We make airframes for crop-spraying drones and sell them through dealers to builders, who add rotors, pump, nozzles, battery and flight controller.
We need a six-arm folding frame with a drop-in tank, landing gear and power wiring.

1. Volume: 3,000 frames a year.
2. Payload: 26 kg of spray liquid. Take-off mass goes up to 58 kg.
3. Rotors: each clamps on a plain round tube end, 40 mm across, and lifts up to 270 N for seconds. Propellers are 864 mm across, and neighbouring ones must not overlap.
4. Frame, wiring and empty tank together: 12.5 kg at most.
5. Folded, without rotors, it fits within 1,250 x 700 mm and stands no higher than 950 mm. One person folds and locks it without tools.
6. One person lifts the tank out and puts it back without tools or spilling. A rebound that throws the full tank upward at 3 g must not uncouple it.
7. Battery: a 14-cell pack, 51.8 V, 175 x 110 mm in plan, up to 9.5 kg.
8. Each rotor unit has its own controller and an XT90 (2+2) plug for power and CAN. It draws 22 A in hover and 90 A for seconds. Pump and avionics take 5 A together.
9. A damaged arm is changed in the field without soldering.
10. The pump takes a 12 mm hose.
11. Ready to fly, everything between the left and right sides of the landing gear clears stubble by 140 mm. The gear survives a flat landing of 3 g at full mass.
12. The electronics are sealed to IP65. All of it lives with farm chemicals, sun and washing down.
13. We mould plastics and do light machining. Our moulds cannot unscrew a thread, and assembly is by hand.

---

**What the loads come to**

Hover asks 58 x 9.81 / 6 = 95 N of each rotor. The hard case is 270 N, taken 10 mm inside the end of an arm. With 728 mm from the arm's socket to the tube end, that is 270 x 0.718 = 194 N·m at the socket's mouth. With 26 kg in it the tank weighs about 27.8 kg, so 3 g upward is 27.8 x 9.81 x 3 = 818 N. A 3 g landing puts 58 x 9.81 x 3 / 4 = 427 N on each of four legs.

**Six arms that have to disappear**

The propellers set the arm lengths. The four side tubes end 728 mm from their sockets, the nose and tail tubes 511 mm. With rotor axes 20 mm inside the tube ends, the closest neighbours are 946 mm apart, which leaves 82 mm between discs.

Folding the side arms down fails: they reach 744 mm from pivots 575 and 640 mm above the floor. They fold flat along the body instead. The rear pair lies 65 mm above the front pair, so 40 mm tubes pass with 25 mm between them. Side by side at one height would also fit the width, but one pair of pivots would stand at least 40 mm further out on longer lugs.

Nose and tail arms cannot fold sideways, since 527 mm exceeds the 350 mm half width. They hang down, and the nose tube ends 51 mm above the floor.

**A body built round the tank**

The tank drops in from above. Slung below, a tank this tall could not leave under a body 538 mm from the ground.

Two housings, front and rear, carry the arms. Two aluminium beams, 30 x 50 x 3 mm, join them past the tank. A single moulding would need nylon side rails, which bend about seven times as much as aluminium of the same section (10 against 70 GPa). At full thrust the front three rotors put 479 N·m on the middle of the body, ignoring relief from its weight. That is 240 N·m a beam; over 4,800 mm³ at the latch's countersinks it gives 50 MPa, under a third of the yield of 6063-T6.

The housings are injection moulded in PA6-GF50, with 4 mm walls and deep webs that tie the arm lugs to the beams. Slides form the pockets. Covers are ASA, which stands sun.

**Locking an arm without play**

A pin or toggle needs clearance, and 0.1 mm over a 60 mm seat becomes 1.2 mm at the rotor. So a sleeve nut closes a cone round the tube. The cone is shared by an open cradle on the socket and a tongue on the arm's root end. The nut has a 4 mm pitch, and 15 turns free the arm.

The arm tubes are bought woven carbon, 40 x 37 mm. Where the tube leaves its bonded plug, 270 x 658 / 1,683 mm³ = 106 MPa, well within such a tube's strength. Aluminium of that size adds about 0.8 kg to a frame that is already 0.8 kg over its limit.

Each arm turns on a 10 mm brass bush clamped by an M6 bolt. Rubber washers brake it with about 6 N·m, an estimate to be tested. Folded side arms snap into clips.

All six sockets are the same moulding, screwed into the housings. The half thread on each cradle comes straight out of its mould. The nuts and the fill cap are moulded plain and threaded on a lathe, since our moulds cannot unscrew.

**A tank that stays coupled**

The tank is blown in HDPE with a 2.5 mm wall. It rests with its shoulders on the beams, between four ramped guides.

Its outlet is a sprung plug that enters a seat on the front housing. A pin opens the valve by 5 mm, and a rubber boot seals through 14 mm of lift. An outlet at the tank's bottom would need a coupling hung some 330 mm below the body. The price is a dip pipe and swan neck inside the tank, so the pump must prime itself.

Weight alone does not hold the tank: a rebound of 0.52 m/s lifts it 0.52² / (2 x 9.81) = 14 mm. A quarter-turn cam under each beam therefore swings 10 mm into a groove in the tank's side. At 409 N, 16 mm beyond the beam's edge, its 52 x 4 mm section sees 47 MPa, with more locally. Conditioned PA6-GF30 bears about 100. Open, the lever stands out from the beam, where it is seen before take-off.

**Landing gear**

Four 22 x 1.5 mm tubes in 6061-T6 splay at 15° to two skids, tied by two cross braces. If the braces carried nothing, the leg would see 427 x 122 / 464 mm³ = 112 MPa at its socket, under half of yield. The skids see more: they stand on foam sleeves whose middles lie up to 173 mm beyond the legs, which makes 427 x 173 / 464 = 159 MPa, about 60% of yield. Legs, braces and skids are sawn, jig drilled and anodised. Slit nylon fittings clamp the legs and braces, and screws pin all three.

**Power and leads**

Full thrust draws 6 x 90 + 5 = 545 A. One front board would pull all of it through the body. Instead, a board under the battery plug feeds the three rear rotors itself. Two 16 mm² leads take the remaining 275 A through the left beam to the front board. The CAN lead runs through the right beam.

Each motor lead passes a 24 mm way through housing, socket and root end, wide enough for the 21 x 10 mm plug. The connectors, terminals, push-in fittings and standard fasteners are bought.

**Assembly and service**

1. Inserts and foam pads go into the housings, leads go into the beams, and the housings are pushed on.
2. The coupling seat is fitted. The leg pairs, built with their braces, are bolted through housings and beams, and the skids follow.
3. Guides, latches, tray and clips come next, then sockets and arms.
4. Boards are fitted and plugged in, and seals and covers close the body.
5. The tank is leak tested and dropped in with both latches open.

To change an arm, first unplug the battery. Open the cover over the arm's plug (the front cover's rear screws lie under the tank, which comes out first), unplug the lead, open the split grommet, unscrew the sleeve nut and take out one pivot bolt.

**Check against the brief**

- Volume: the moulds, blow mould and drilling jigs suit 3,000 a year. The circuit boards, bent tray, swan neck and anodising must be ordered out. Not costed.
- Payload: met, with about 26.5 L. A tank 844 mm high that ends 260 mm off the ground holds only 19.5 L. Another 6.5 L over its 320 x 174 mm shoulders alone would add 117 mm of height, which makes 961 mm. So the tank grows downward too: 60 mm more column holds about 1.9 L and stays 200 mm off the ground, and 96 mm more shoulder, 315 x 169 mm inside, holds 5.1 L and makes 940 mm.
- Rotor fit and propeller spacing: met, 40 mm seats and 82 mm between discs.
- Thrust of 270 N: to be tested. I expect up to 88 MPa in the housings and root ends, which is a load for seconds. Aircraft structures are given 1.5 times their full load, here 132 MPa. PA6-GF30 has a strength near 100, so both are moulded in PA6-GF50, which bears about 140 when conditioned. That leaves 6% on an estimate, and only at room temperature: black nylon in the sun is weaker. Its strength when hot has to be worked out and the places at 88 MPa thickened to suit, and the test must go to 1.5 x 270 = 405 N on a hot frame. The side arms may rise up to 75 mm at the rotor.
- Mass: missed by 0.8 kg. The parts come to 12.45 kg by their volumes. About 5.5 m of motor lead at 0.12 kg/m and 1.1 m of 16 mm² lead at 0.2 kg/m add 0.88 kg, which makes 13.3 kg. PA6-GF50, about 15% heavier than PA6-GF30, accounts for 0.5 kg of it. The two housings weigh 3.5 kg: which of their walls and webs can be thinned without going past the stress that the hot nylon allows has to be worked out.
- Folded size: met, 1,098 x 603 x 940 mm.
- Folding without tools: met, since nuts and clips work by hand. Locking isn't shown: the torque that keeps the nuts tight in flight has to be worked out, and a catch added if a hand can't reach it. Folded, the nose and tail arms are held only by their washers and still need a clip. With its rotor on, the nose arm hangs with the rotor's axis only 71 mm above the ground, so a unit that reaches further needs the arm left partly raised.
- Tank removal: no tools needed; spilling to be tested. To clear the beams, 592 mm up, the tank's handle rises to 940 + 592 - 200 = 1,332 mm, so one person must try it with 26 kg in the tank. Those 27.8 kg are past the 25 kg or so that lifting guides allow one person, so this stays open: the buyer must say whether the tank is ever lifted full, which would need a lifting aid.
- Tank at 3 g: to be tested. I expect 3.3 mm of lift, under the valve's 5.
- Battery: met in plan, with 178 mm between the housing's steps and 176 mm in the cover's opening for the 175 mm pack, and 113 mm in the tray for its 110. The tray is to be load tested.
- Rotor power: sockets are rated 90 A and the battery plug 600 A for seconds; heating to be tested. Two outlets on the front board feed pump and avionics. Rotor leads have no fuse, because a blown one would drop the aircraft. The frame's data sheet must therefore require of builders a pack that cuts off a short circuit itself, at a current above 545 A. The pump's outlet has an 8 A fuse, so that a short in its lead does not stop the rotors. The avionics outlet has none yet and needs its own.
- Arm change without soldering: met.
- Pump hose: met, 12 mm push-in stud.
- Stubble: met, 161 mm under the brace fittings, and 148 even with the foam pressed flat.
- Landing at 3 g: the tubes hold; the nylon fittings are to be drop tested.
- IP65 and chemicals: to be tested. Against sun, the tank's white HDPE needs a UV-stabilised grade, not yet specified.

The model that follows doesn't have the lighter housings, the clips for the nose and tail arms or the avionics fuse yet, and that holds up its release.

design.py (build123d, millimetres) builds the pieces and their assembly, and ends with product, the parts list, where each made piece names the folder of its shop programs. Its other words: bodies: what moves as one, the first standing still; joins: how the copies of a body hold; joints: a tree, each at 0 in the pose drawn; after: joints that move first; holds_by: the pair that keeps a setting, or hand, or load; stops: copies that meet at the end of a range; followers: pushed along until they touch; cables: drawn only; order: each copy with the way it comes from, and how far; show: about six seconds of the product at work; comes_out: pulls right out; slings: cloth or cord fast to two bodies; limbs: a latch, tab or flap that bends as part of its piece; carries: the load of its use; yearly: how many are made in a year; spec: the ratings, loads, sizes and flows of such a product; tools: tool points with their payload. Part 1 of 4:

FILE: design.py
"""Six-arm folding frame of an agricultural spraying drone, with its drop-in tank. The nose points to -y."""
import math
from collections import namedtuple
from functools import cache

from build123d import *


# ---- Mouldings
DRAFT = 0.6
TAPER = math.tan(math.radians(DRAFT))
WALL, RIB, WEB = 4, 2.4, 2.5  # housings: wall, shallow ribs, and the top of the deep webs inside
CORNER_R = 1  # inside corners of housings, covers and guides: a quarter of the wall, so that the webs' roots make no lumps
SHUT_OFF = 3  # the lean of an edge along which a mould's halves shut on each other
COVER_WALL, COVER_LAP, COVER_BAND, COVER_LAND = 2.2, 0.8, 3, 3.4
GROOVE_IN, GROOVE_DEPTH = (1.2, 3.1), 2.2  # seal groove, measured in from the rim's edge
SEAL_IN, SEAL_H = (1.55, 2.8), 2.7  # squeezed by 18%
M3_HOLE, M4_HOLE, M6_HOLE, M6_FIT, M3_INSERT, M4_INSERT, PILOT = 3.4, 4.5, 6.4, 6.1, 4, 5, 2.8
BOSS_D, WELL_D, WELL_FLOOR, COLUMN_CORE = 8.4, 8, 2.5, 6
COVER_HOLE = 4.2  # screw and washer float 0.6 each way, for the shrinkage of cover and housing
WASHERS = {3: (3.2, 7, 0.5), 4: (4.3, 9, 0.8), 6: (6.4, 12, 1.6), "spring": (6.4, 12, 0.5)}  # bore, outside, thickness

# ---- Trapezoidal threads, right-handed. The ridge starts on +x at the height first; the nut's thread ends in a relief
Thread = namedtuple("Thread", "d pitch depth angle crest first turns relief")
ARM_THREAD = Thread(d=53, pitch=4, depth=1.6, angle=30, crest=1.4, first=5.5, turns=6, relief=(25, 35.5))
NECK_THREAD = Thread(d=92, pitch=5, depth=1.6, angle=50, crest=1, first=-18.5, turns=3, relief=(-5.9, 2))
DRAIN_THREAD = Thread(d=32, pitch=4, depth=1.2, angle=60, crest=0.8, first=-10.5, turns=2, relief=(-4.4, 1.6))  # GL32
THREAD_PLAY, FLANK_PLAY, RELIEF_PLAY = 0.25, 0.2, 0.4

# ---- Folding joint: x along the open arm from the socket's mouth, y toward the folding side, z along the pivot
TUBE_D, TUBE_BORE, TUBE_START = 40, 37, -3  # motor seat: 40 mm tube clamp
LONG_REACH, SHORT_REACH = 728, 511
PIVOT_U, PIVOT_V = -16, 22
THREAD_END = ARM_THREAD.relief[1]
CRADLE_R, CRADLE_END, WEDGE_START, WEDGE_SLOPE, LIPS = 20.1, 60, 31, 1 / 12, (12.5, 6.5)  # the lips rise past the tube's axis, which stiffens the cradle
SHANK_L, SHANK_R, SHELL_R, CHEEK_V, SHANK_PLAY = 70, 23.8, ARM_THREAD.d / 2 - ARM_THREAD.depth, 34, 0.1
SHANK_RIBS = (-7, -22, -38, -66)  # the first bears the thrust, well inside the free edge of the pocket's mouth
POCKET_R = 3  # the two back corners of a lug's pocket, which the shank's ribs prise open under thrust
SHANK_END, SHANK_BREAK = 0.8 - SHANK_L, 1.2  # the shank's end and its chamfers clear the pocket's rounded corners
CHEEK_SCREWS, CREST_SCREWS = ((-36, 4), (-36, 24)), (-45, -59)
EYE_R, BUSH_D, BUSH_L, BUSH_CHAMFER, PLUG_END, PLUG_D, TONGUE_W = 9.5, 10, 40.5, 0.5, 60, 36.85, 18
EYE_HOLE, EYE_HALF, EYE_WEB = 10.1, 18.7, 1.6
EYE_POCKETS = [((-8, 15), 4, EYE_WEB), ((-6.6, 23), 3, EYE_WEB), ((-14, 12.5), 4, EYE_WEB), ((-7, 7.5), 3, 12.5)]  # place, diameter, and floor from the middle
EYE_CORE, EYE_FLARE = 9.7, 2  # the cored bore flares past the drilled size, so that the bush never bears on its mouths
EYE_GUSSET = 45  # the slope of the gussets that tie the eye to the collar, either side of the lead
DRAG_T = 2  # a rubber washer on each face of the eye, squeezed by 18%; the two brake the fold with about 6 N m
SADDLE_R, SADDLE_W, SADDLE_WEB = 16, 12, 3  # the folded lead lies on this arc, clear of every edge
NUT_RING_AT, NUT_RING_CORD, NUT_GROOVE = 68.3, 1.5, (42.6, 2)  # an O-ring, squeezed by 13%, keeps the unscrewed nut where it is left
NUT_START, NUT_END, NUT_D, NUT_RIBS, NUT_TURNS = 4, 71, 62, 24, 15  # drawn as it meets the wedge; it can go 3.5 further, which closes 0.58 across
LEAD_V, LEAD_D, MAIN_LEAD_D, SIGNAL_D, LEAD_WAY = -4, 10, 8, 4, 24  # an XT90 plug, 22.4 over its corners, passes the lead's way
POCKET_END = -SHANK_L - 0.4
POCKET_BACK = POCKET_END - 3.6
LUG_TOP, LUG_BOTTOM, LUG_MOUTH, WINDOW_U, REAR_WINDOW_U = 28.5, 37, (-34, 37), -38, -45
HEEL = 23  # the shank narrows toward its end, so that the lugs' pockets draw straight sideways
HEEL_SEAT, HEEL_V = -50, 19.5  # a level step in the heel, which stands on a ledge in the nose's and tail's pockets
STOP_T, STOP_V, STOP_HOLE, STOP_RIBS = 3.6, -6, 26, (-11, 0, 11)  # the shoulder that the open arm's root butts against
SNOUT_RIBS, SNOUT_PROUD = (-23, -12, -1, 10), 6
LUG_RIBS_U, LUG_RIBS_V = (-26, -47, -59), (-16, -4, 12)
PLUG_BACK = 40  # the motor plug waits this far inside the tube's end
SLACK_R, SLACK_PITCH, SLACK_TURNS = 11, 100, 4  # the lead lies coiled in the tube and has 61 to give, of which the fold takes 43

# ---- Body
FLOOR_Z = 538
FRONT_ARM_Z, REAR_ARM_Z, NOSE_Z, TAIL_Z, END_Y = 575, 640, 600, 620, 350
FRONT_SWEEP, REAR_SWEEP, FRONT_PIVOT_Y, REAR_PIVOT_Y = 20, 22, -210, 180
FRONT_HALF, FRONT_BACK, KNEE_Y, FRONT_RIM, RIM_SLOPE = 168, -104, -212, 623, 24.5
FRONT_PLAN = [(0, -361), (116, -328), (FRONT_HALF, KNEE_Y), (FRONT_HALF, FRONT_BACK)]
FRONT_LEAN, CHEEK_LEAN, PANEL_DEPTH, PANEL_HALF, PANEL_MARGIN = 18, 5, 5, 106, 12
POD_X, POD_TOP, POD_PROUD, FLUTE_X, FLUTE_W = 54, 594, 4, (64, 81.5, 99, 116.5, 134), 14.5
FRONT_PARTING = FRONT_ARM_Z + LUG_TOP
DECK_Z, DECK_RIB_Z, DECK_HALF, DECK_FRONT, THROAT_HALF = 561.5, 552, 106, -258, 43
DECK_RIBS_X, DECK_RIBS_Y = (-72, -44, -15, 15, 44, 72), (-122, -146, -170, -200, -230, -259, -282)
PUMP_BOSSES = [(x, y) for x in (-44, 44) for y in (-170, -230)]  # for the pump's 4 mm tapping screws
PUMP_LEAD, PUMP_HOLE, PUMP_LEAD_D = (-97.5, -134, DECK_Z + WALL), 12, 7  # a blind grommet that is pierced for the pump's lead
PEAK = (101, -186, 733)
FRONT_COVER_SCREWS = [(62, -331), (150, -226), (140, -131), (56, -117)]
NOSE_GUSSETS = (40, 86)
RIM_BAND = 4.5  # the leaning nose wall ends plumb round the seal's groove
# Deep webs, each as its top's height and its line on the +x side. They tie the lugs and the nose to each other and to the beams
FRONT_WEBS = [(600, (26, -251), (0, -251)), (628, (26, -278), (26, -247)), (628, (26, -277), (86, -247)), (603, (86, -247), (122, -262)), (620, (86, -247), (86, -310)), (602, (86, -247), (86, -106))]
REAR_HALF, REAR_FRONT, REAR_RIM = 160, 78, REAR_ARM_Z + LUG_TOP
PACK, PACK_PLAY = (175, 110), 1.5  # 14-cell pack of 22 to 28 Ah; the steps in the bay's rear corners hold it sideways
BAY_HALF, BAY_BACK, STEP_X, STEP_Y = 120, 197, PACK[0] / 2 + PACK_PLAY, 172
BAY_PLAN = [(0, BAY_BACK), (STEP_X, BAY_BACK), (STEP_X, STEP_Y), (BAY_HALF, STEP_Y), (BAY_HALF, REAR_FRONT)]
TAIL_PLAN = [(62, 280), (54, 314), (0, 326)]
REAR_LEAN, RAMP_Y, REAR_FLOOR = 10, (152, 205), 582
RIDGE_Z, HOOD_Z, HOOD_FRONT, HUMP_Z = 698, 724, 232, 682
REAR_COVER_SCREWS, HUMP_SCREW, HUMP_BOSS = [(140, 88), (16, 286), (160, 234), (107, 178.5)], (197, 185), 3
LUG_KNEES, KNEE = (-25.6, -4, 12), (34, 28)  # gussets under the rear lugs, and their length and depth
# The webs behind each lug meet in a cross web from side to side; short webs keep the open bridge from twisting
REAR_WEBS = [(666, (122, 148.2), (158, 148.2)), (666, (141, 202), (92, 207)), (666, (96, 230), (123, 247)), (662, (96, 230), (0, 230)), (662, (96, 230), (90, 199)),
             (662, (62, 199), (62, 277)), (662, (36, 230), (36, 199)), (662, (26, 230), (26, 280)), (662, (26 - WEB / 2, 280), (60, 280))]
NICHE_W = 9
ROOT_RELIEF = 0.6  # taken off the wall behind each rear lug, which its draft would make too thick
BEAM_X, BEAM_W, BEAM_H, BEAM_WALL, BEAM_Z = 140, 30, 50, 3, 567
BEAM_TOP = BEAM_Z + BEAM_H / 2
LEG_Y = (-132, 118)
BEAM_Y = (LEG_Y[0] - 29, LEG_Y[1] + 29)  # the floors of the beams' pockets
BEAM_SEAL_T, BEAM_SEAL_GAP, BEAM_SHOULDER = 6, 4, 1  # the beam butts on a shoulder, inside which a foam pad closes the pocket round the leads
BEAM_RECESS = (BEAM_W - 2 * BEAM_SHOULDER, BEAM_H - 2 * BEAM_SHOULDER)
BEAM_SEAL = tuple(size + 1.5 for size in BEAM_RECESS)  # the pad stays where it is pushed in
BEAM_PLAY, BEAM_LEAD_IN = (0.4, 0.15), 0.8  # a side: across, for the extrusion and the two housings' shrinkage, and in height, which the bolts close
MAIN_LEAD_Z = (556, 568)
BEAM_ENDS = (BEAM_Y[0] + BEAM_SEAL_GAP, BEAM_Y[1] - BEAM_SEAL_GAP)
BEAM_BOLTS = [(x, y) for x in (-9, 9) for y in (-19, 19)]
BEAM_ROOF = BEAM_TOP + WALL
CLIP_REACH, CLIP_W, CLIP_WALL, CLIP_RIM, CLIP_MOUTH, CLIP_BASE, CLIP_HALF = 64, 16, 4, 3, 65, 3.6, 17.5  # the jaws hold about 45 N
CLIP_SCREWS = [(y, z) for y in (-77, -44) for z in (-12.5, 12.5)]
TRAY_T, TRAY_Z, TRAY_TOP, TRAY_Y, TRAY_FENCE, TRAY_BEND = 2, 520, 656, (81, 168), 600, 2
TRAY_SCREWS, TRAY_SLOT, TRAY_SLOT_PITCH = [(96, 640), (152, 640)], (44, 9), (58, 24)
STRAP_W, STRAP_T, STRAP_X, STRAP_SLOT = 25, 1.5, STEP_X + 1, (32, 5)  # the strap passes under the tray and over the pack

# ---- Landing gear
GEAR_D, GEAR_WALL, SPLAY = 22, 1.5, 15
GEAR_SEAT, CORED_D = GEAR_D + 0.05, GEAR_D - 1.6  # the leg's seat is cored small and drilled
FOAM_D, FOAM_BORE, FOAM_L, FOAM_R, SKID_L, BRACE_Z = 48, 21, 206, 8, 788, 187
SKID_CHAMFER = 0.3  # the tube's ends lie open to the hand
SKID_Z = FOAM_D / 2
TEE_D, TEE_L, TEE_BRANCH, TEE_SEAT, EAR_AT, EAR_OFF, EAR_H, SLIT = 30, 45, 39, 14, 33, 18, 4.8, 1.6
TEE_BORE, TEE_LEAD_IN, TEE_SLIT, TEE_PIN = GEAR_D + 0.2, 1, 21, 25  # the slit's root, and the screw that pins the tube in the branch
EAR_W, NUT_TRAP, LOCATOR_HOLES = 10.4, 5.7, (2.4, 2.3)  # the locating screws cut their thread in nylon and tube
FLANGE, FLANGE_T, SOCKET_D, SOCKET_L, SOCKET_SEAT, SOCKET_EARS = (36, 52), 4, 29, 60, 8, (37, 53)
LEG_SPAN = (FLOOR_Z - SKID_Z) / math.cos(math.radians(SPLAY))
SKID_X = BEAM_X + LEG_SPAN * math.sin(math.radians(SPLAY))
BRACE_X = BEAM_X + (FLOOR_Z - BRACE_Z) * math.tan(math.radians(SPLAY))
LEG_L = LEG_SPAN - SOCKET_SEAT - TEE_SEAT
TEE_SEATS = {0: TEE_SEAT, SPLAY: TEE_SEAT + 3}
BRACE_L = 2 * (BRACE_X - TEE_SEATS[SPLAY])

TANK_WALL, TANK_Y, TANK_HALF, TANK_DEEP, TANK_CORNER, TANK_BOTTOM = 2.5, -13, 116, 160, 20, 233
SHOULDER_HALF, SHOULDER_Z, SHOULDER_Y, TANK_TOP, TANK_R, TANK_EDGE_R = 160, 748, (-100, 74), 882, 8, 5  # 3 clear of either cover
TANK_RISE = 96  # the tank's front overhangs the front cover's rear slope by so much more than its clearance
FLUTE_HALF, FLUTE_DEEP = 22, 12  # stiffens the column's rear wall
CHANNEL_HALF, CHANNEL_Y, CHANNEL_TOP, COUPLING_Y, COUPLING_D, COUPLING_HOLE = 33, -53, 584, -74, 16, 16.5
NOSE_D, PLUG_NOSE, PLUG_SHANK, PLUG_BODY, PUSH_IN = 14, 40, 11.5, 24, 18  # the coupling's plug, from the inside of the tank's wall
PIPE_D, PIPE_WALL, SWAN_R, SWAN_LEG, DIP_LEAN = 12, 1, 24, 30, 1.8  # the dip pipe leans so that it comes in through the drain
COLLET_D = PIPE_D - 0.08
CONNECTOR_L, DIP_BORE, DIP_L, STRAINER_D, STRAINER_L = 2 * PUSH_IN + 2, 9, 345, 20, 22
NECK_AT, NECK_TILT, NECK_H, NECK_BORE = (0, -129, 922), 12, 27, 80
CAP_D, CAP_H, CAP_WALL, CAP_LOBES, CAP_GROOVE, VENT_D, VENT_L, VENT_NECK = 108, 24, 3, 12, (1.4, 0.5), 12, 10, 15
DRAIN_Z, SUMP_R, DRAIN_CAP_D, DRAIN_CAP_H, DRAIN_CAP_RIBS = 205, 33, 42, 16, 14
TETHER_T, TETHER_W, TETHER_OUT = 2, 10, 56
FOOT_H, FOOT_WING, FOOT_INSET, FOOT_TAPER = 33, 16, 3, 2.5
HANDLE_Y, HANDLE_TOP, HANDLE_W, HANDLE_BAR, HANDLE_RAKE = (-54, 66), 938, 24, 11, 8  # its opening takes four fingers: 92 x 42
GUIDE_Z, GUIDE_H, GUIDE_LAND, GUIDE_T, GUIDE_WELL, GUIDE_SCREWS = BEAM_Z, 44, 6, 2.6, 6.8, [(54, -9), (54, 9)]
GUIDE_PLAY, GUIDE_RAMPS, GUIDE_END = (1.5, 1.2), (6.2, 10), 90.5  # at the tank's side and at its bevel; the ramps catch whatever enters between beams and covers
SEAT_FLOOR, SEAT_WEB, SEAT_PIN = 545, 2.5, 6.5  # the pin opens the plug's valve by 5, and the boot seals for 14 of lift
SEAT_D, SEAT_BORE, SEAT_Z, SEAT_SCREWS = 35, 28, (528, 572), [(x, DECK_RIBS_Y[0]) for x in DECK_RIBS_X[2:4]]
PORT_D, PORT_PITCH, PORT_DRILL, PORT_DEPTH, PORT_AT = 16.66, 1.337, 15.25, 10, (0, COUPLING_Y, SEAT_Z[0])  # G3/8
FITTING_THREAD, FITTING_H = 8, 12

# ---- Tank latches, one under each beam: x from the pivot toward the tank, y along the shut lever, z up from the beam's underside
LATCH_OFF, LATCH_Z, LATCH_T, LATCH_TURN = 9, BEAM_Z - BEAM_H / 2, 4, 90  # the pivot passes outboard of the leads in the beam
LATCH_EDGE = LATCH_OFF + BEAM_W / 2  # the beam's inner face
CAM_R, CAM_SIDES, HUB_R, HUB_HOLE, LATCH_ROUND = 43, (-30, 22), 9, 8.3, 4  # the cam reaches 10 into the tank's groove, and stands 3 clear of the tank when open
LEVER_L, LEVER_SIDES, LEVER_T, TOE, GRIP_RIB = 72, (-6, 12), 3, (32, 12), (22, 8)
LEVER_ROOT = CAM_SIDES[1] + LATCH_ROUND
PEG_D, PEG_H, PEG_ROOT = 5, 4, 0.8  # the stop at both ends of the turn
PIP_D, PIP_H, PIP_OFF = (7, 3), 2, 3  # the lever springs, and this pip snaps up behind the beam's edge
LEDGE_PLAY, LEDGE_DEEP, LEDGE_ROOM, LEDGE_R = 1, 13, 12, (3, 4)  # the groove in each side of the tank; radii of its root and its edge
LEDGE_Z = LATCH_Z - LATCH_T - LEDGE_PLAY
LATCH_SCREW_L, LATCH_HOLE, M4_SINK = 55, 5, 9  # two cones centre the screw in its hole
LATCH_WASHER_D, LATCH_SQUEEZE = 14, 0.4  # a rubber washer holds the latch against the beam, and brakes it with about 1.2 N m
JOURNAL_D, JOURNAL_L, JOURNAL_TIP, LATCH_NUT_HEAD = 8, LATCH_T + DRAG_T - LATCH_SQUEEZE, 5.6, (16, 3)  # the shoulder nut that the latch turns on

# ---- Boards
BOARD_T, BOARD_CORNER, BOSS_H, SPACER_H, PLATE_T = 2, 4, 8, 20, 2
BOARD_Y, BOARD_SIZE, BOARD_Z = -186, (160, 108), DECK_Z + WALL + BOSS_H
BOARD_HOLES = [(x, y) for x in (-44, 44) for y in (-46, 46)]
ROW_X, AUX_ROW = 66, (-12, 10)
MOTOR_SOCKETS, TERMINALS, SIGNAL_SOCKETS = [(ROW_X, -34), (-ROW_X, -30), (-ROW_X, -46)], [(62, -6), (62, 16)], [(-ROW_X, 34), (-ROW_X, 45)]
XT90_PITCH, XT90_PIN, XT90_SOCKET, XT90_PLUG, XT90_NOSE, XT90_W = 11, 6, 21, 10, 12, 10
OUTLETS, OUTLET_SIZE, OUTLET_PINS, OUTLET_PIN = [(-ROW_X, y) for y in AUX_ROW], (12.4, 5.4, 11), [(-2.5, 0), (2.5, 0)], 2  # for avionics and pump
PUMP_FUSE, FUSE_SIZE, FUSE_PINS, FUSE_PIN = (-ROW_X, 22), (22.6, 10, 12), [(-7.5, 0), (7.5, 0)], 1.5
CAN_PITCH, CAN_PIN, XH_PITCH, XH_SOCKET, XH_PLUG, FLAT_PINS = 6.4, 1, 2.5, (7.4, 5.8, 7), 3, 6  # a flat socket's pins stand so far from its back
TERMINAL_PITCH, TERMINAL_PIN, TERMINAL_W, TERMINAL_H, LUG_T, LUG_AXIS, LUG_END = 4, 2.2, 13, 10, 1.5, 4.2, 25
PLATE_SIZE, ANTENNA_D, ANTENNA_Y, ANTENNA_POSTS = (100, 104), 64, -292, (-15, 15)
PLUG_Y, PLUG_BOARD_Z = 219, 666
PLUG_BOARD_HOLES = [(x, y - PLUG_Y) for x, y in ((36, 213), (-36, 213), (62, 230), (-62, 230))]
PLUG_BOARD_PLAN = [(-74, -16), (74, -16), (74, 40), (12, 40), (12, 20), (-38, 20), (-38, 40), (-74, 40)]  # the tail's lead dives through the notch
FLAT_SOCKETS, REAR_TERMINALS, REAR_SIGNAL = [(48, -4.5, 1), (-48, -4.5, -1), (-66, 26, 1)], [(42, 32), (42, 16)], (-31, 11)  # each flat socket opens toward +x or -x
PLUG_SIZE, PLUG_PITCH, PLUG_PIN = (44, 18, 36), 22, 9
BEZEL_SIZE, BEZEL_T, BEZEL_LIP = (112, 26), 3, 1

UP, DOWN = Vector(0, 0, 1), Vector(0, 0, -1)
ON_BASE = (Align.CENTER, Align.CENTER, Align.MIN)
HANGING = (Align.CENTER, Align.CENTER, Align.MAX)


def tan(degrees):
    return math.tan(math.radians(degrees))


def sin(degrees):
    return math.sin(math.radians(degrees))


def cos(degrees):
    return math.cos(math.radians(degrees))


# ---- Faceted bodies: a block trimmed by flat faces whose normals point outward
def flat(normal, point):
    return Plane(point, z_dir=normal)


def facet(a, b, c, outward=UP):
    normal = (Vector(b) - Vector(a)).cross(Vector(c) - Vector(a))
    return flat(normal if normal.dot(Vector(outward)) > 0 else -normal, a)


def outward_of(a, b):
    return Vector(b[1] - a[1], a[0] - b[0], 0).normalized()


def wall(a, b, lean):
    """The side under the edge a-b of an anticlockwise outline; it tucks in by lean on its way down."""
    out = outward_of(tuple(a), tuple(b))
    return facet(a, b, Vector(a) + DOWN - out * tan(lean), out)


def bevel(a, b, size):
    """The face that chamfers the square edge between two others."""
    return flat(a.z_dir + b.z_dir, a.intersect(b).position - a.z_dir * size)


def both_sides(faces):
    return [*faces, *(flat((-f.z_dir.X, f.z_dir.Y, f.z_dir.Z), (-f.origin.X, f.origin.Y, f.origin.Z)) for f in faces if abs(f.z_dir.X) > 1e-9)]


def trimmed(faces, inset=0.0):
    block = Solid.make_box(2400, 2400, 2400, Plane((-1200, -1200, -1200)))
    for face in faces:
        block = block.split(face.offset(-inset), Keep.BOTTOM)
    return block.solid()


def pair(solid):
    return [solid, solid.mirror(Plane.YZ)]


def mirrored(points):
    """A half outline, or a list of places, completed across x = 0."""
    return [*points, *((-p[0], *p[1:]) for p in reversed(points) if p[0])]


def grown(points, by):
    """An anticlockwise outline moved outward, with mitred corners."""
    out = []
    for before, point, after in zip([points[-1], *points[:-1]], points, [*points[1:], points[0]]):
        a, b = outward_of(before, point), outward_of(point, after)
        shift = (a + b) * (by / (1 + a.dot(b)))
        out.append((point[0] + shift.X, point[1] + shift.Y))
    return out


def outline(points, z=0.0):
    face = Face(Wire.make_polygon([(*p[:2], z) for p in points]))
    return face if face.normal_at().Z > 0 else -face


def prism(points, z0, z1, draft=0.0):
    """An anticlockwise outline at z0, narrowing by draft on its way to z1."""
    near = [(*p, z0) for p in points]
    far = [(*p, z1) for p in grown(points, -abs(z1 - z0) * tan(draft))]
    sides = [[near[i - 1], near[i], far[i], far[i - 1]] for i in range(len(points))]
    return Solid(Shell([Face(Wire.make_polygon(corners)) for corners in (near, far, *sides)])).fix()


def oblong(x0, x1, y0, y1):
    return [(x0, y0), (x1, y0), (x1, y1), (x0, y1)]


def pin(start, way, d, length, draft=0.0):
    plane = Plane(start, z_dir=way)
    return Solid.make_cone(d / 2, d / 2 - length * tan(draft), length, plane) if draft else Solid.make_cylinder(d / 2, length, plane)


def drilling(start, way, d, depth):
    """A drilled hole, with the drill's point beyond its depth."""
    return (pin(start, way, d, depth) + Solid.make_cone(d / 2, 0, d / 2 / tan(59), Plane(Vector(start) + Vector(way) * depth, z_dir=way))).solid()


def ring(points, inside, z0, z1, draft=0.0):
    return prism(grown(points, -inside[0]), z0, z1, draft) - prism(grown(points, -inside[1]), z0, z1, -draft)


def corners_of(shape, way, shortest=9):
    """The long, sharp edges of a shape: with way 1 its outside edges, with -1 its inside corners."""
    sides, found = {}, []
    for face in shape.faces():
        for edge in face.edges():
            sides.setdefault(edge, []).append(face)
    for edge, faces in sides.items():
        if len(faces) == 2 and edge.length > shortest:
            a, b = (face.normal_at(edge @ 0.5) for face in faces)
            if a.get_angle(b) > 35 and way * a.cross(b).dot(edge % 0.5) > 0:
                found.append(edge)
    return found


def rounded(core, where=lambda middle: True, shortest=9):
    """A room or pocket with its edges rounded, which become the moulding's inside corners. where picks them by their middles."""
    core = core.solid()
    return core.fillet(CORNER_R, [edge for edge in corners_of(core, 1, shortest) if where(edge @ 0.5)])


def cells(region, plane, lines_x, lines_y):
    """The openings that a grid of ribs leaves in a region."""
    ribs = [oblong(x - RIB / 2, x + RIB / 2, -500, 500) for x in lines_x] + [oblong(-500, 500, y - RIB / 2, y + RIB / 2) for y in lines_y]
    return [face for face in region.cut(*(plane * outline(r) for r in ribs)).faces() if face.area > 30]


def ridge(thread, share=1.0):
    """The turns of a male thread's ridge, each over a share of the circle."""
    return helical(thread, thread.d / 2, thread.crest, range(thread.turns), share)


def groove(thread):
    """The turns of a nut's groove, from before its mouth into its relief."""
    turns = math.ceil((thread.relief[0] + thread.pitch / 3 - thread.first) / thread.pitch)
    return helical(thread, thread.d / 2 + THREAD_PLAY, thread.crest + FLANK_PLAY, range(-1, turns))


def helical(thread, outer, crest, turns, share=1.0):
    inner = thread.d / 2 - thread.depth - 0.3
    root = crest + 2 * (outer - inner) * tan(thread.angle / 2)
    section = Plane.XZ * outline([(inner, -root / 2), (outer, -crest / 2), (outer, crest / 2), (inner, root / 2)])
    turn = Solid.sweep(section, Edge.make_helix(thread.pitch, share * thread.pitch, outer), is_frenet=True)
    return [Pos(0, 0, thread.first + n * thread.pitch) * turn for n in turns]


def nut_bore(thread, mouth):
    """The (radius, height) line that the lathe leaves in a nut before it cuts the thread. Both ends are chamfered, so that the ridge runs out blunt."""
    crest, relief = thread.d / 2 - thread.depth + THREAD_PLAY, thread.d / 2 + RELIEF_PLAY
    step, (start, end) = relief - crest, thread.relief
    return [(relief, mouth), (crest, mouth + step), (crest, start - step / 2), (relief, start + step / 2), (relief, end)]


def cored_bore(thread, mouth):
    """The same bore as it is moulded, with stock and draft."""
    r = thread.d / 2 - thread.depth - 0.3
    return [(r + (thread.relief[1] - mouth) * TAPER, mouth), (r, thread.relief[1])]


# ---- The six folding joints
def side_joint(pivot, sweep, rearward):
    """Frame of the joint on the +x side: the arm is swept away from the middle and folds toward it."""
    u = Vector(cos(sweep), sin(sweep) * rearward, 0)
    v = Vector(sin(sweep), -cos(sweep) * rearward, 0)
    return Plane(Vector(pivot) - u * PIVOT_U - v * PIVOT_V, x_dir=u, z_dir=u.cross(v))


def across(frame):
    flip = lambda p: Vector(-p.X, p.Y, p.Z)
    return Plane(flip(frame.origin), x_dir=flip(frame.x_dir), z_dir=-flip(frame.z_dir))


def at(frame, u, v=0.0, w=0.0):
    return frame.from_local_coords((u, v, w))


def plan(frame, u, v):
    return tuple(at(frame, u, v))[:2]


FRONT_CLIP_X = FRONT_HALF + (FRONT_RIM + REAR_ARM_Z - 2 * FRONT_PARTING) * TAPER + CLIP_REACH
REAR_CLIP_X = REAR_HALF - (REAR_RIM - FRONT_ARM_Z) * TAPER + CLIP_REACH
FRONT_JOINT = side_joint((REAR_CLIP_X - PIVOT_V, FRONT_PIVOT_Y, FRONT_ARM_Z), FRONT_SWEEP, -1)
REAR_JOINT = side_joint((FRONT_CLIP_X - PIVOT_V, REAR_PIVOT_Y, REAR_ARM_Z), REAR_SWEEP, 1)
NOSE_JOINT = Plane((0, -END_Y, NOSE_Z), x_dir=(0, -1, 0), z_dir=(1, 0, 0))
TAIL_JOINT = Plane((0, END_Y, TAIL_Z), x_dir=(0, 1, 0), z_dir=(-1, 0, 0))
JOINTS = {"front left": FRONT_JOINT, "front right": across(FRONT_JOINT), "rear left": REAR_JOINT, "rear right": across(REAR_JOINT), "nose": NOSE_JOINT, "tail": TAIL_JOINT}
SIDE_JOINTS, END_JOINTS = list(JOINTS.values())[:4], list(JOINTS.values())[4:]


def cheek_z(u, v):
    """Half the width of the socket's shank, a wedge that is drafted both ways."""
    return SHANK_R + (u + SHANK_L + v) * TAPER


def shank_faces():
    return [*(flat((-TAPER, -TAPER, s), (-SHANK_L, 0, s * SHANK_R)) for s in (1, -1)), flat((-TAPER, -1, 0), (-SHANK_L, -SHANK_R, 0))]


def heel_face(v=CHEEK_V):
    return flat((-sin(HEEL), cos(HEEL), 0), (WINDOW_U, v, 0))


def round_back(solid, radius):
    """A pocket or a rib of the shank, with the two edges along its back rounded."""
    return solid.fillet(radius, [edge for edge in solid.edges() if edge.center().Y < -CRADLE_R and abs((edge % 0.5).X) > 0.9])


def socket_pocket(frame, window=None):
    """Room for a socket and, in a lug, the window that the arm folds into, which starts so far along it."""
    sides = [*shank_faces(), flat((1, 0, 0), (90, 0, 0))]
    top = heel_face() if window else flat((-TAPER, 1, 0), (-SHANK_L, CHEEK_V, 0))
    room = trimmed([*sides, top, flat((-1, 0, 0), (POCKET_END + SHANK_PLAY, 0, 0))], -SHANK_PLAY)
    if window:
        room = rounded(round_back(room, POCKET_R) + trimmed([*sides, heel_face(62), flat((-1, 0, 0), (window, 0, 0)), flat((0, -1, 0), (0, 0, 0))], -SHANK_PLAY), lambda p: p.X < 20 and p.Y < 62)
    else:  # the ledge for the heel, which the thrust presses down
        room -= trimmed([flat((TAPER, -1, 0), (-SHANK_L, HEEL_V + 0.03, 0)), flat((TAPER, 1, 0), (-SHANK_L, HEEL_V + WALL, 0)), flat((1, 0, 0), (HEEL_SEAT - 0.6, 0, 0))])
        room = rounded(room, lambda p: p.X < -SHANK_L or p.X < 20 and (p.Y < 0 or HEEL_V + 1 < p.Y < CHEEK_V))
    return frame * room.solid()


def snout(frame):
    """Roof and ribbed cheeks that carry the nose's or tail's pocket out to the socket's mouth, and take the pivot bolt."""
    drafted = lambda way, reach: flat(Vector(way) + Vector(TAPER, 0, 0), Vector(way) * reach + Vector(PIVOT_U, 0, 0))
    root = flat((-1, 0, 0), (HEEL_SEAT, 0, 0))
    faces = [root, flat((1, 0, 0), (0, 0, 0)), flat((1, 1, 0), (0, CHEEK_V - 6, 0)), drafted((0, -1, 0), LUG_TOP - 0.5), drafted((0, 1, 0), CHEEK_V - 0.5)]
    for s in (1, -1):
        faces += [drafted((0, 0, s), LUG_TOP), flat((2 * TAPER, -1, s), (PIVOT_U, 2.5 - LUG_TOP, s * LUG_TOP))]
    slopes = [flat((SNOUT_PROUD / -WINDOW_U, 0, s), (WINDOW_U, 0, s * (LUG_TOP + SNOUT_PROUD + 0.6))) for s in (1, -1)]
    ribs = [trimmed([root, flat((1, 0, 0), (-2, 0, 0)), *slopes, *(flat((TAPER, s, 0), (PIVOT_U, v + s * RIB / 2, 0)) for s in (1, -1))]) for v in SNOUT_RIBS]
    return frame * trimmed(faces).fuse(*ribs).solid()


def webs(lines):
    """Deep ribs that thicken on their way down to a housing's floor, on both sides."""
    out = []
    for top, *line in lines:
        for a, b in zip(line, line[1:]):
            run = Vector(b) - Vector(a)
            out += pair(Plane(a, x_dir=run, z_dir=UP) * prism(oblong(0, run.length, -WEB / 2, WEB / 2), top, FLOOR_Z, -DRAFT))
    return out


def lug_plan(frame, *root):
    """Outline of a lug, from its mouth to the two corners of its root."""
    corners = [plan(frame, u, v) for u, v in ((0, LUG_MOUTH[0]), (0, LUG_MOUTH[1]), *root)]
    return corners if frame.z_dir.Z > 0 else corners[::-1]


FRONT_LUG, REAR_LUG = lug_plan(FRONT_JOINT, (POCKET_BACK, 64), (POCKET_BACK, -54)), lug_plan(REAR_JOINT, (POCKET_BACK - 7, 38.6), (POCKET_BACK + 0.4, -75))


def lug_coring(frame, corners, root=POCKET_END):
    """A rib grid under the socket's pocket, and deep cells beside it."""
    z, base = frame.origin.Z - LUG_BOTTOM, frame.shift_origin(frame.origin).offset(-LUG_BOTTOM * frame.z_dir.Z)
    region = outline(grown(corners, -3.6), z)
    zone = lambda points: region & base * outline(points)
    heel = lambda u, off: (u, CHEEK_V + off + (u - WINDOW_U) * tan(HEEL))
    grid = cells(zone([(root, -SHANK_R - 0.6), (0, -SHANK_R - 0.6), (0, CHEEK_V), heel(WINDOW_U, 0), heel(root, 0)]), base, LUG_RIBS_U, LUG_RIBS_V)
    deep = cells(zone(oblong(root, 0, -99, -SHANK_R - 3)), base, LUG_RIBS_U[:1], [])
    wedge = []
    if frame is FRONT_JOINT:
        deep += zone([heel(POCKET_END, 3.8), heel(WINDOW_U - 3.6, 3.8), (WINDOW_U - 3.6, 99), (POCKET_END, 99)]).faces()
        grid += zone(oblong(WINDOW_U - 1, 0, CHEEK_V + RIB, 99)).faces()
    else:  # the narrow wedge beside the heel
        corners = [plan(frame, *p) for p in (heel(POCKET_END - 1, 2.8), (POCKET_END - 6.4, 36.2), (REAR_WINDOW_U - 3, 36.2), heel(REAR_WINDOW_U - 3, 2.4))]
        wedge = [prism(corners, z, z + LUG_BOTTOM + LUG_TOP - WALL, DRAFT)]
    core = lambda face, depth: Solid.extrude_taper(face if face.normal_at().Z > 0 else -face, UP * depth, DRAFT)
    deep = wedge + [core(face, LUG_BOTTOM + LUG_TOP - 3) for face in deep]
    return [rounded(cell, lambda p: p.Z > z + 1, shortest=0) for cell in deep] + [core(face, LUG_BOTTOM - LUG_TOP) for face in grid]


def lug_holes(frame):
    spots = [(PIVOT_U, PIVOT_V, M6_HOLE), *((u, v, M4_HOLE) for u, v in CHEEK_SCREWS)]
    return [pin(at(frame, u, v) - UP * (LUG_TOP + 1), UP, d, 2 * LUG_TOP + 2) for u, v, d in spots]


def end_box(frame):
    """The box inside a housing that holds the nose or tail socket."""
    half, y = cheek_z(-20, 0) + 3, sorted((at(frame, POCKET_BACK).Y, frame.origin.Y))
    return prism(oblong(-half, half, *y), frame.origin.Z + LUG_TOP, FLOOR_Z, -DRAFT)


def end_holes(frame):
    return [pin(at(frame, u, -LUG_TOP - 1), DOWN, M4_HOLE, 8) for u in CREST_SCREWS]


def beam_box(mouth, end):
    y = sorted((mouth, end + math.copysign(3, end)))
    return prism(oblong(BEAM_X - BEAM_W / 2 - 3.6, BEAM_X + BEAM_W / 2 + 3.6, *y), BEAM_ROOF, FLOOR_Z, -DRAFT)


def beam_pocket(end):
    """Drafted room for a beam's end: a lead-in, straight ramped ribs under the bolts, a shoulder round the seal's recess, and a window for the leads."""
    way, depth = -math.copysign(1, end), abs(end - (FRONT_BACK if end < 0 else REAR_FRONT))
    half_w, half_h = BEAM_W / 2 + BEAM_PLAY[0], BEAM_H / 2 + BEAM_PLAY[1]
    frame = Plane((BEAM_X, end, BEAM_Z), x_dir=(1, 0, 0), z_dir=(0, way, 0))
    section, ramp = oblong(-half_w, half_w, -half_h - 0.1, half_h + 0.1), depth - 8
    ribs = [trimmed([flat((0, -s, 0), (0, s * half_h, 0)), flat((0, -s, 0.15), (0, s * half_h, ramp)), *(flat((k, 0, 0), (x + 3 * k, 0, 0)) for k in (1, -1))])
            for x in {x for x, _ in BEAM_BOLTS} for s in (1, -1)]
    lead_in = prism(grown(section, (depth - 4) * TAPER - 0.5), depth - 4.5, depth + 2, -math.degrees(math.atan((BEAM_LEAD_IN + 0.5) / 4)))
    recess = prism(oblong(-BEAM_RECESS[0] / 2, BEAM_RECESS[0] / 2, -BEAM_RECESS[1] / 2, BEAM_RECESS[1] / 2), 0, BEAM_SEAL_GAP + 1, -DRAFT)
    room = rounded(prism(section, BEAM_SEAL_GAP, 130, -DRAFT), shortest=depth + 10).cut(*ribs)
    return frame * room.fuse(lead_in, prism(grown(section, 1.8), depth + 1, 130), recess, prism(oblong(-9, 9, -19, 19), 0.5, -5, 3)).solid()


def beam_holes(leg_y):
    return [pin((BEAM_X + x, leg_y + y, FLOOR_Z - 1), UP, M4_HOLE, BEAM_ROOF - FLOOR_Z + 2) for x, y in BEAM_BOLTS]


def post(x, y, top, bottom):
    """A boss for an M3 insert, and its cored hole."""
    depth = min(top - bottom, 40)
    return pin((x, y, top), DOWN, BOSS_D, top - bottom + 1, -DRAFT), pin((x, y, top), DOWN, M3_INSERT, min(depth, 7)) + pin((x, y, top), DOWN, M3_INSERT - 0.3, depth, DRAFT)


def column(x, y, top, floor):
    """A tall boss that rises from a housing's floor, and its holes: it is cored from below as well."""
    boss, hole = post(x, y, top, FLOOR_Z)
    return boss, [hole, pin((x, y, floor - 6), UP, COLUMN_CORE, top - floor - 43 + 6, DRAFT)]


def clip_place(side, front):
    """The front clips stand up for the rear arms, the rear clips hang down for the front arms."""
    centre = (side * FRONT_CLIP_X, LEG_Y[0], REAR_ARM_Z) if front else (side * REAR_CLIP_X, LEG_Y[1], FRONT_ARM_Z)
    out, up = Vector(side, 0, -TAPER), Vector(side * TAPER, 0, 1) * (1 if front else -1)
    return Plane(centre, x_dir=out, z_dir=out.cross(up))


def jig_holes(front):
    """Holes that are drilled after moulding: (place, direction, diameter)."""
    holes = [(at(frame, -CLIP_REACH, y, z), -frame.x_dir, M4_INSERT) for frame in (clip_place(s, front) for s in (1, -1)) for y, z in CLIP_SCREWS]
    holes += [(at(frame, POCKET_END, LEAD_V), -frame.x_dir, LEAD_WAY) for frame in JOINTS.values() if (frame.origin.Y < 0) == front]
    holes += [(at(END_JOINTS[not front], PIVOT_U, PIVOT_V, s * LUG_TOP), END_JOINTS[not front].z_dir * -s, M6_HOLE) for s in (1, -1)]
    return holes + ([(Vector(PUMP_LEAD), DOWN, PUMP_HOLE)] if front else [(place.origin, -place.z_dir, M4_INSERT) for place in tray_fixings()])


def tray_fixings():
    return [Plane((s * (BAY_HALF + (REAR_RIM - z) * TAPER), y, z), z_dir=(-s, 0, -TAPER)) for s in (1, -1) for y, z in TRAY_SCREWS]


# ---- Front housing and cover
def rim_z(y):
    return FRONT_RIM + max(KNEE_Y - y, 0) * tan(RIM_SLOPE)


def above_rim(lift=0.0):
    return trimmed([flat(DOWN, (0, 0, FRONT_RIM + lift)), flat((0, -tan(RIM_SLOPE), -1), (0, KNEE_Y, FRONT_RIM + lift))])


def front_walls():
    """The leaning front face, and the outer and inner faces of the other walls, which have a crease at the parting."""
    rim = [(x, y, rim_z(y)) for x, y in [*FRONT_PLAN, (0, FRONT_BACK)]]
    outer, inner = [], []
    for a, b, lean in zip(rim[1:], rim[2:], (CHEEK_LEAN, DRAFT, DRAFT)):
        low = wall(*(Vector(*p[:2], FRONT_PARTING) + outward_of(a, b) * (p[2] - FRONT_PARTING) * TAPER for p in (a, b)), lean)
        outer += [wall(a, b, -DRAFT), low]
        inner += [wall(a, b, DRAFT), *([low] if lean > DRAFT else [])]
    return wall(rim[0], rim[1], FRONT_LEAN), outer, inner


def front_tub(inset):
    """The housing's outside, or with an inset its room: a tub with a sunk front panel and a raised deck."""
    front, outer, inner = front_walls()
    tub = trimmed(both_sides([front, *(inner if inset else outer), flat(DOWN, (0, 0, FLOOR_Z)), flat(UP, (0, 0, 720))]), inset)
    nose, corner = (Vector(x, y, rim_z(y)) for x, y in FRONT_PLAN[:2])
    edge = front.z_dir.cross(corner - nose).normalized()
    bevels = [flat((edge if edge.Z > 0 else -edge) - front.z_dir * 1.2, nose + (DOWN + Vector(0, tan(FRONT_LEAN), 0)) * PANEL_MARGIN),
              flat(Vector(1, 0.3, 0.1) - front.z_dir * 0.8, corner + Vector(PANEL_HALF - corner.X, -3, 0))]
    panel = trimmed([*both_sides(bevels), flat((0, 1, 0), (0, DECK_FRONT, 0))], -inset) - trimmed(both_sides([front]), PANEL_DEPTH + inset)
    top = DECK_Z + inset if inset else DECK_RIB_Z
    deck = prism(grown(deck_plan(), inset), FLOOR_Z - 1, top, 2)
    return (tub - panel - deck).solid()


def deck_plan():
    return mirrored([(THROAT_HALF, -380), (THROAT_HALF, DECK_FRONT - 14), (DECK_HALF, DECK_FRONT + 14), (DECK_HALF, -80)])

@cache
def make_front_housing(drilled=True):
    front, outer, _ = front_walls()
    pod = trimmed([front.offset(POD_PROUD), flat(-front.z_dir, front.offset(-PANEL_DEPTH - 1).origin), outer[1], flat(DOWN, (0, 0, FLOOR_Z)),
                   flat(UP + front.z_dir * 0.15, (POD_X, -316, POD_TOP)), flat((-1, -0.3, -0.08), (POD_X, -316, POD_TOP))])
    flutes = [Plane.XZ.offset(270) * prism(oblong(x - FLUTE_W / 2, x + FLUTE_W / 2, FLOOR_Z + 3.4, POD_TOP - 3), 0, 70, -DRAFT) - trimmed([front], PANEL_DEPTH - 0.2) for x in FLUTE_X]
    behind_pod = prism(oblong(PANEL_HALF - 12, 146, -330, DECK_FRONT), POD_TOP - 0.4, FLOOR_Z, -DRAFT) - trimmed([front], PANEL_DEPTH + WALL)
    corner = oblong(BEAM_X + BEAM_W / 2 + 1.6, FRONT_HALF, BEAM_Y[0] - 8, BEAM_Y[0] + 11)  # between beam, side wall and lug
    corner_cell = rounded(prism(oblong(BEAM_X + BEAM_W / 2 + 3, FRONT_HALF - 2.6, BEAM_Y[0] - 5.4, BEAM_Y[0] + 8.4), FLOOR_Z, FRONT_PARTING - 3, DRAFT), shortest=20)
    boxes = [prism(FRONT_LUG, FRONT_PARTING, FLOOR_Z, -DRAFT), beam_box(FRONT_BACK, BEAM_Y[0]), behind_pod.solid(), prism(corner, FRONT_PARTING, FLOOR_Z, -DRAFT)]
    columns = [column(x, y, FRONT_RIM, DECK_Z) for x, y in mirrored(FRONT_COVER_SCREWS[3:])]
    room = front_tub(WALL).cut(*(side for box in boxes for side in pair(box)), end_box(NOSE_JOINT), *webs(FRONT_WEBS), *(boss for boss, _ in columns))
    behind_lug = lambda p: abs(p.X) > 135 and p.Y < DECK_FRONT - 5 and p.Z > FLOOR_Z + 2 * WALL
    room = rounded(room, lambda p: p.Z < 700 and abs(p.Z - BEAM_ROOF) > 0.1 and not behind_lug(p))  # the beams' washers need their roofs flat
    nose, cheek = ((x, y, rim_z(y)) for x, y in FRONT_PLAN[:2])
    band = trimmed(both_sides([wall(nose, cheek, DRAFT), outer[0], flat((0, 1, 0), (0, cheek[1] + 4, 0))])) & above_rim(-RIM_BAND)
    under_deck = outline(grown(deck_plan(), -0.6), DECK_RIB_Z) & trimmed([*both_sides([front.offset(-PANEL_DEPTH - 1.8)]), flat((0, 1, 0), (0, FRONT_BACK - WALL - 0.6, 0))])
    posts = [post(s * x, y, rim_z(y), base) for (x, y), base in zip(FRONT_COVER_SCREWS, (rim_z(FRONT_COVER_SCREWS[0][1]) - 9, FRONT_PARTING, BEAM_ROOF)) for s in (1, -1)]
    posts += [post(x, BOARD_Y + y, BOARD_Z, DECK_Z + WALL) for x, y in BOARD_HOLES]
    posts += [post(x, ANTENNA_Y, NOSE_Z + LUG_TOP + BOSS_H, NOSE_Z + LUG_TOP) for x in ANTENNA_POSTS]
    with BuildPart() as housing:
        add(front_tub(0))
        add([*pair(pod), band, snout(NOSE_JOINT)])
        add([side for flute in flutes for side in pair(flute.solid())], mode=Mode.SUBTRACT)
        add(pair(prism(FRONT_LUG, FRONT_PARTING, FLOOR_Z, DRAFT)))
        add([room, above_rim()], mode=Mode.SUBTRACT)
        # The nose bosses run down into the leaning wall, and gussets brace it
        x, y = FRONT_COVER_SCREWS[0]
        inside = trimmed(both_sides([front]), PANEL_DEPTH + 1)
        add(pair((pin((x, y, rim_z(y) - 9), DOWN, BOSS_D + 18 * TAPER, 24, -DRAFT) & inside).solid()))
        for x in NOSE_GUSSETS:
            gusset = trimmed([flat((s, 0, TAPER), (x + s * 0.8, 0, 650)) for s in (1, -1)] + [flat((0, 1, 0.12), (0, -330 + x * 0.28, 650)), flat(UP, (0, 0, 650)), flat(DOWN, (0, 0, DECK_Z + 1 if x < THROAT_HALF else FLOOR_Z + 1))])
            add(pair((gusset & inside).solid()))
        add([boss for boss, _ in posts])
        add([hole for _, hole in posts], mode=Mode.SUBTRACT)
        # Rib grids under the deck and the lugs
        extrude(cells(under_deck, Plane.XY.offset(DECK_RIB_Z), DECK_RIBS_X, DECK_RIBS_Y), DECK_Z - DECK_RIB_Z, dir=UP, taper=DRAFT, mode=Mode.SUBTRACT)
        add([hole for _, holes in columns for hole in holes], mode=Mode.SUBTRACT)
        add([side for core in [*lug_coring(FRONT_JOINT, FRONT_LUG), corner_cell] for side in pair(core)], mode=Mode.SUBTRACT)
        add([pin((x, y, DECK_RIB_Z), UP, BOSS_D, DECK_Z - DECK_RIB_Z + 1, -DRAFT) for x, y in PUMP_BOSSES + SEAT_SCREWS])
        add([pin((x, y, DECK_RIB_Z), UP, d, 11) for spots, d in ((PUMP_BOSSES, 3.3), (SEAT_SCREWS, PILOT)) for x, y in spots], mode=Mode.SUBTRACT)
        # Pockets and their screws
        add([*pair(socket_pocket(FRONT_JOINT, WINDOW_U)), socket_pocket(NOSE_JOINT), *pair(beam_pocket(BEAM_Y[0]))], mode=Mode.SUBTRACT)
        add([side for hole in lug_holes(FRONT_JOINT) + beam_holes(LEG_Y[0]) for side in pair(hole)] + end_holes(NOSE_JOINT), mode=Mode.SUBTRACT)
        add(ring(mirrored(FRONT_PLAN), GROOVE_IN, FRONT_RIM - 5, 720) & above_rim(-GROOVE_DEPTH), mode=Mode.SUBTRACT)
        if drilled:
            add([pin(place - way, way, d, 7) for place, way, d in jig_holes(True)], mode=Mode.SUBTRACT)
    return housing.part


def screw_wells(places, top, skin):
    """Bosses under a cover, and the wells that sink the screw heads into it."""
    bosses = [(pin((x, y, z), UP, WELL_D + 2.8, top - z, -DRAFT) & skin).solid() for x, y, z in places]
    wells = [pin((x, y, z + WELL_FLOOR), UP, WELL_D, top - z, -DRAFT) + pin((x, y, z - 1), UP, COVER_HOLE, 5) for x, y, z in places]
    return bosses, wells


FRONT_COVER_SEATS = [(x, y, rim_z(y)) for x, y in mirrored(FRONT_COVER_SCREWS)]
REAR_COVER_SEATS = mirrored([*((x, y, REAR_RIM) for x, y in REAR_COVER_SCREWS), (*HUMP_SCREW, REAR_RIM + HUMP_BOSS)])
BEZEL_SEATS = [(x, PLUG_Y + y, PLUG_BOARD_Z + BOARD_T + SPACER_H) for x, y in PLUG_BOARD_HOLES[:2]]  # on spacers; they hold the seal down behind the battery


def front_cover_faces():
    nose, corner, knee, back = ((x, y, rim_z(y) + COVER_BAND) for x, y in grown(mirrored(FRONT_PLAN), COVER_LAP)[:4])
    middle = (0, *back[1:])
    band = [wall(a, b, -1) for a, b in ((nose, corner), (corner, knee), (knee, back), (back, middle))]
    return band, [facet(nose, corner, PEAK), facet(corner, knee, PEAK), facet(knee, back, PEAK), facet(back, middle, PEAK)]


@cache
def make_front_cover():
    band, roof = front_cover_faces()
    base = flat(DOWN, (0, 0, FRONT_RIM - 10))
    land = [face.offset(COVER_WALL - COVER_LAP - COVER_LAND) for face in band]
    bosses, wells = screw_wells(FRONT_COVER_SEATS, 720, trimmed(both_sides(roof), 1))
    with BuildPart() as cover:
        add(trimmed(both_sides([*band, *roof, base])))
        add(above_rim(), mode=Mode.INTERSECT)
        add(rounded(trimmed(both_sides([*land, *roof, base]), COVER_WALL), lambda p: p.Z > rim_z(p.Y) - 1, shortest=0), mode=Mode.SUBTRACT)
        add(bosses)
        add(wells, mode=Mode.SUBTRACT)
    return cover.part


def make_front_seal():
    with BuildPart() as seal:
        add(ring(mirrored(FRONT_PLAN), SEAL_IN, FRONT_RIM - 5, 720))
        add(above_rim(-GROOVE_DEPTH), mode=Mode.INTERSECT)
        add(above_rim(SEAL_H - GROOVE_DEPTH), mode=Mode.SUBTRACT)
    return seal.part


# ---- Rear housing and cover
LUG_ROOT = [plan(REAR_JOINT, POCKET_END, (REAR_HALF - at(REAR_JOINT, POCKET_END).X) / sin(REAR_SWEEP)), plan(REAR_JOINT, POCKET_END, -76)]
REAR_SIDE = [BAY_PLAN[-1], (REAR_HALF, REAR_FRONT), *LUG_ROOT, TAIL_PLAN[0]]
REAR_PLAN = mirrored([*BAY_PLAN[1:-1], *REAR_SIDE, *TAIL_PLAN[1:]])


def walls_of(points, z, leans):
    return both_sides([wall((*a, z), (*b, z), lean) for a, b, lean in zip(points, points[1:], leans)])


def bay(z, lean, inset):
    """The battery's bay with its two steps, whose walls tuck in by lean on their way down."""
    return [trimmed(walls_of([(half, REAR_FRONT), (half, back), (0, back)], z, [lean] * 2), inset) for half, back in ((BAY_HALF, STEP_Y), (STEP_X, BAY_BACK))]


def rear_tub(inset):
    """The housing's outside, or with an inset its room: a U round the battery bay, with a tail."""
    lid = flat(UP, (0, 0, REAR_RIM + 2 * inset))
    body = trimmed([*walls_of(REAR_SIDE, REAR_RIM, (DRAFT, DRAFT, DRAFT if inset else 0, REAR_LEAN)), lid, flat(DOWN, (0, 0, FLOOR_Z))], inset)
    tail = trimmed([*walls_of(TAIL_PLAN, REAR_RIM, (3, REAR_LEAN)), lid, flat(DOWN, (0, 0, REAR_FLOOR)), flat((0, -1, 0), (0, HOOD_FRONT + 14, 0))], inset)
    ramp = trimmed([flat(UP, (0, 0, REAR_FLOOR)), facet((0, RAMP_Y[0], FLOOR_Z), (1, RAMP_Y[0], FLOOR_Z), (0, RAMP_Y[1], REAR_FLOOR))], -inset)
    bridge = trimmed([*walls_of([(STEP_X, REAR_FRONT), (STEP_X, BAY_BACK)], REAR_RIM, [-DRAFT]), flat(UP, (0, 0, REAR_FLOOR))], -inset)  # level behind the battery
    return (body + tail).cut(ramp, bridge, *bay(REAR_RIM, -DRAFT, -inset)).solid()


def niche():
    """Hollows the pillar under the cover's front screw from the tank's side"""
    x, y = REAR_COVER_SCREWS[0]
    return Plane.XZ.offset(-y - 1.5) * prism(oblong(x - NICHE_W / 2, x + NICHE_W / 2, BEAM_ROOF + 1, REAR_RIM - BOSS_H - WALL), 0, 60, -DRAFT)


@cache
def make_rear_housing(drilled=True):
    x, y = REAR_COVER_SCREWS[0]
    pillar = prism(oblong(x - NICHE_W / 2 - 2.8, x + NICHE_W / 2 + 2.8, REAR_FRONT, y + 4.6), REAR_RIM - BOSS_H, BEAM_TOP, -DRAFT)
    posts = [post(s * x, y, REAR_RIM, base) for (x, y), base in zip(REAR_COVER_SCREWS, (REAR_RIM - BOSS_H, TAIL_Z + LUG_TOP)) for s in (1, -1)]
    x, y = REAR_COVER_SCREWS[3]
    columns = [column(s * x, y, REAR_RIM, FLOOR_Z + (REAR_FLOOR - FLOOR_Z) * (y - RAMP_Y[0]) / (RAMP_Y[1] - RAMP_Y[0])) for s in (1, -1)]
    columns += [column(x, PLUG_Y + y, PLUG_BOARD_Z, REAR_FLOOR) for x, y in PLUG_BOARD_HOLES]
    room = rear_tub(WALL).cut(*pair(beam_box(REAR_FRONT, BEAM_Y[1])), *pair(pillar), end_box(TAIL_JOINT), *webs(REAR_WEBS), *(boss for boss, _ in columns))
    room = rounded(room, lambda p: p.Z < REAR_RIM)
    root, cored = POCKET_END - ROOT_RELIEF, lug_plan(REAR_JOINT, (POCKET_BACK - 7, 38.6), (POCKET_BACK - 1, -75.8))  # the lug's cells reach into its back wall
    under_lug = trimmed([wall(*((*plan(REAR_JOINT, root, v), REAR_ARM_Z - LUG_BOTTOM) for v in (-CHEEK_V, CHEEK_V)), -DRAFT), flat(UP, (0, 0, REAR_ARM_Z - LUG_BOTTOM))])
    under, (long, deep) = REAR_JOINT.z_dir.Z * -LUG_BOTTOM, KNEE
    knees = [REAR_JOINT * trimmed([flat((-1, 0, 0), (POCKET_BACK + 1, 0, 0)), flat((0, 0, -under), (0, 0, under)), flat((deep, 0, math.copysign(long, under)), (POCKET_END + long, 0, under)),
                                   *(flat((0, s, math.copysign(TAPER, under)), (0, v + s * RIB / 2, under)) for s in (1, -1))]) for v in LUG_KNEES]
    with BuildPart() as housing:
        add(rear_tub(0))
        add([*pair(prism(REAR_LUG, REAR_RIM, REAR_ARM_Z - LUG_BOTTOM, DRAFT)), snout(TAIL_JOINT)])
        add(pair(under_lug), mode=Mode.SUBTRACT)
        fillet([edge for edge in corners_of(housing.part, -1, 60) if abs(edge.center().Z - REAR_ARM_Z + LUG_BOTTOM) > 0.1], CORNER_R)  # the bay's corners, and the roots of lugs and tail
        add([side for knee in knees for side in pair(knee)])
        add(room, mode=Mode.SUBTRACT)
        add([boss for boss, _ in posts] + pair(pin((*HUMP_SCREW, REAR_RIM + HUMP_BOSS), DOWN, BOSS_D, HUMP_BOSS + 1, -DRAFT)))
        add([hole for _, hole in posts] + [hole for _, holes in columns for hole in holes], mode=Mode.SUBTRACT)
        add([side for place in ((*REAR_COVER_SCREWS[2], REAR_RIM), (*HUMP_SCREW, REAR_RIM + HUMP_BOSS)) for side in pair(pin(place, DOWN, M3_INSERT, 5.6))], mode=Mode.SUBTRACT)
        add([side for core in lug_coring(REAR_JOINT, cored, root) for side in pair(core)], mode=Mode.SUBTRACT)
        fillet([edge for edge in corners_of(housing.part, -1, 25) if abs(edge.center().X) > BEAM_X and edge.center().Z < REAR_ARM_Z - LUG_BOTTOM - 1], CORNER_R)  # the gussets' roots
        add([*pair(socket_pocket(REAR_JOINT, REAR_WINDOW_U)), socket_pocket(TAIL_JOINT), *pair(beam_pocket(BEAM_Y[1])), *pair(niche())], mode=Mode.SUBTRACT)
        add([side for hole in lug_holes(REAR_JOINT) + beam_holes(LEG_Y[1]) for side in pair(hole)] + end_holes(TAIL_JOINT), mode=Mode.SUBTRACT)
        add(ring(REAR_PLAN, GROOVE_IN, REAR_RIM - GROOVE_DEPTH, REAR_RIM + 1), mode=Mode.SUBTRACT)
        if drilled:
            add([pin(place - way, way, d, 7) for place, way, d in jig_holes(False)], mode=Mode.SUBTRACT)
    return housing.part


def rear_shell(inset):
    """The cover's outside, or with an inset its room: a ridge round the bay, a hood over the tail and a hump on each lug."""
    z, base = REAR_RIM + COVER_BAND, flat(DOWN, (0, 0, REAR_RIM - 2 * inset))

    def hip(points, leans, top, *more):
        sides = walls_of(points, z, [-1] * 9) + walls_of(points, z, [-lean for lean in leans])
        return trimmed([*(face.offset(COVER_LAP) for face in sides), base, flat(UP, (0, 0, top)), *more], inset)

    ridge = hip([*REAR_SIDE[:2], (REAR_HALF, 232), TAIL_PLAN[0]], (20, 36, 36), RIDGE_Z)
    hood = hip(TAIL_PLAN, (14, 24), HOOD_Z, flat((0, -1, 0.25), (0, HOOD_FRONT, RIDGE_Z)))
    corners = grown(lug_plan(REAR_JOINT, (-92, 38.8), (-92, -84)), COVER_LAP)
    sides = [wall((*a, z), (*b, z), lean) for a, b in zip(corners, corners[1:] + corners[:1]) for lean in (-1, -28)]
    hump = trimmed([*sides, base, flat(UP, (0, 0, HUMP_Z))], inset)
    openings = [solid for lean in (1, 14) for solid in bay(z, lean, COVER_LAP - inset)]
    return ridge.fuse(hood, *pair(hump)).cut(*openings).solid()


@cache
def make_rear_cover():
    bosses, wells = screw_wells(REAR_COVER_SEATS + BEZEL_SEATS, HOOD_Z, rear_shell(1))
    land = ring(REAR_PLAN, (-COVER_LAP + 0.3, COVER_LAND), REAR_RIM, HOOD_Z, -DRAFT)
    with BuildPart() as cover:
        add(rear_shell(0))
        add(rounded(rear_shell(COVER_WALL) - land, lambda p: p.Z > REAR_RIM + 1, shortest=0), mode=Mode.SUBTRACT)
        add(bosses)
        add(wells, mode=Mode.SUBTRACT)
        with BuildSketch(Plane((0, PLUG_Y, RIDGE_Z))):  # window for the battery plug
            RectangleRounded(PLUG_SIZE[0] + 4, PLUG_SIZE[1] + 4, 4)
        extrude(amount=-COVER_WALL - 0.5, mode=Mode.SUBTRACT)
    return cover.part


def make_rear_seal():
    with BuildPart() as seal:
        with BuildSketch():
            Polygon(*grown(REAR_PLAN, -SEAL_IN[0]), align=None)
            Polygon(*grown(REAR_PLAN, -SEAL_IN[1]), align=None, mode=Mode.SUBTRACT)
        extrude(amount=SEAL_H)
    return seal.part
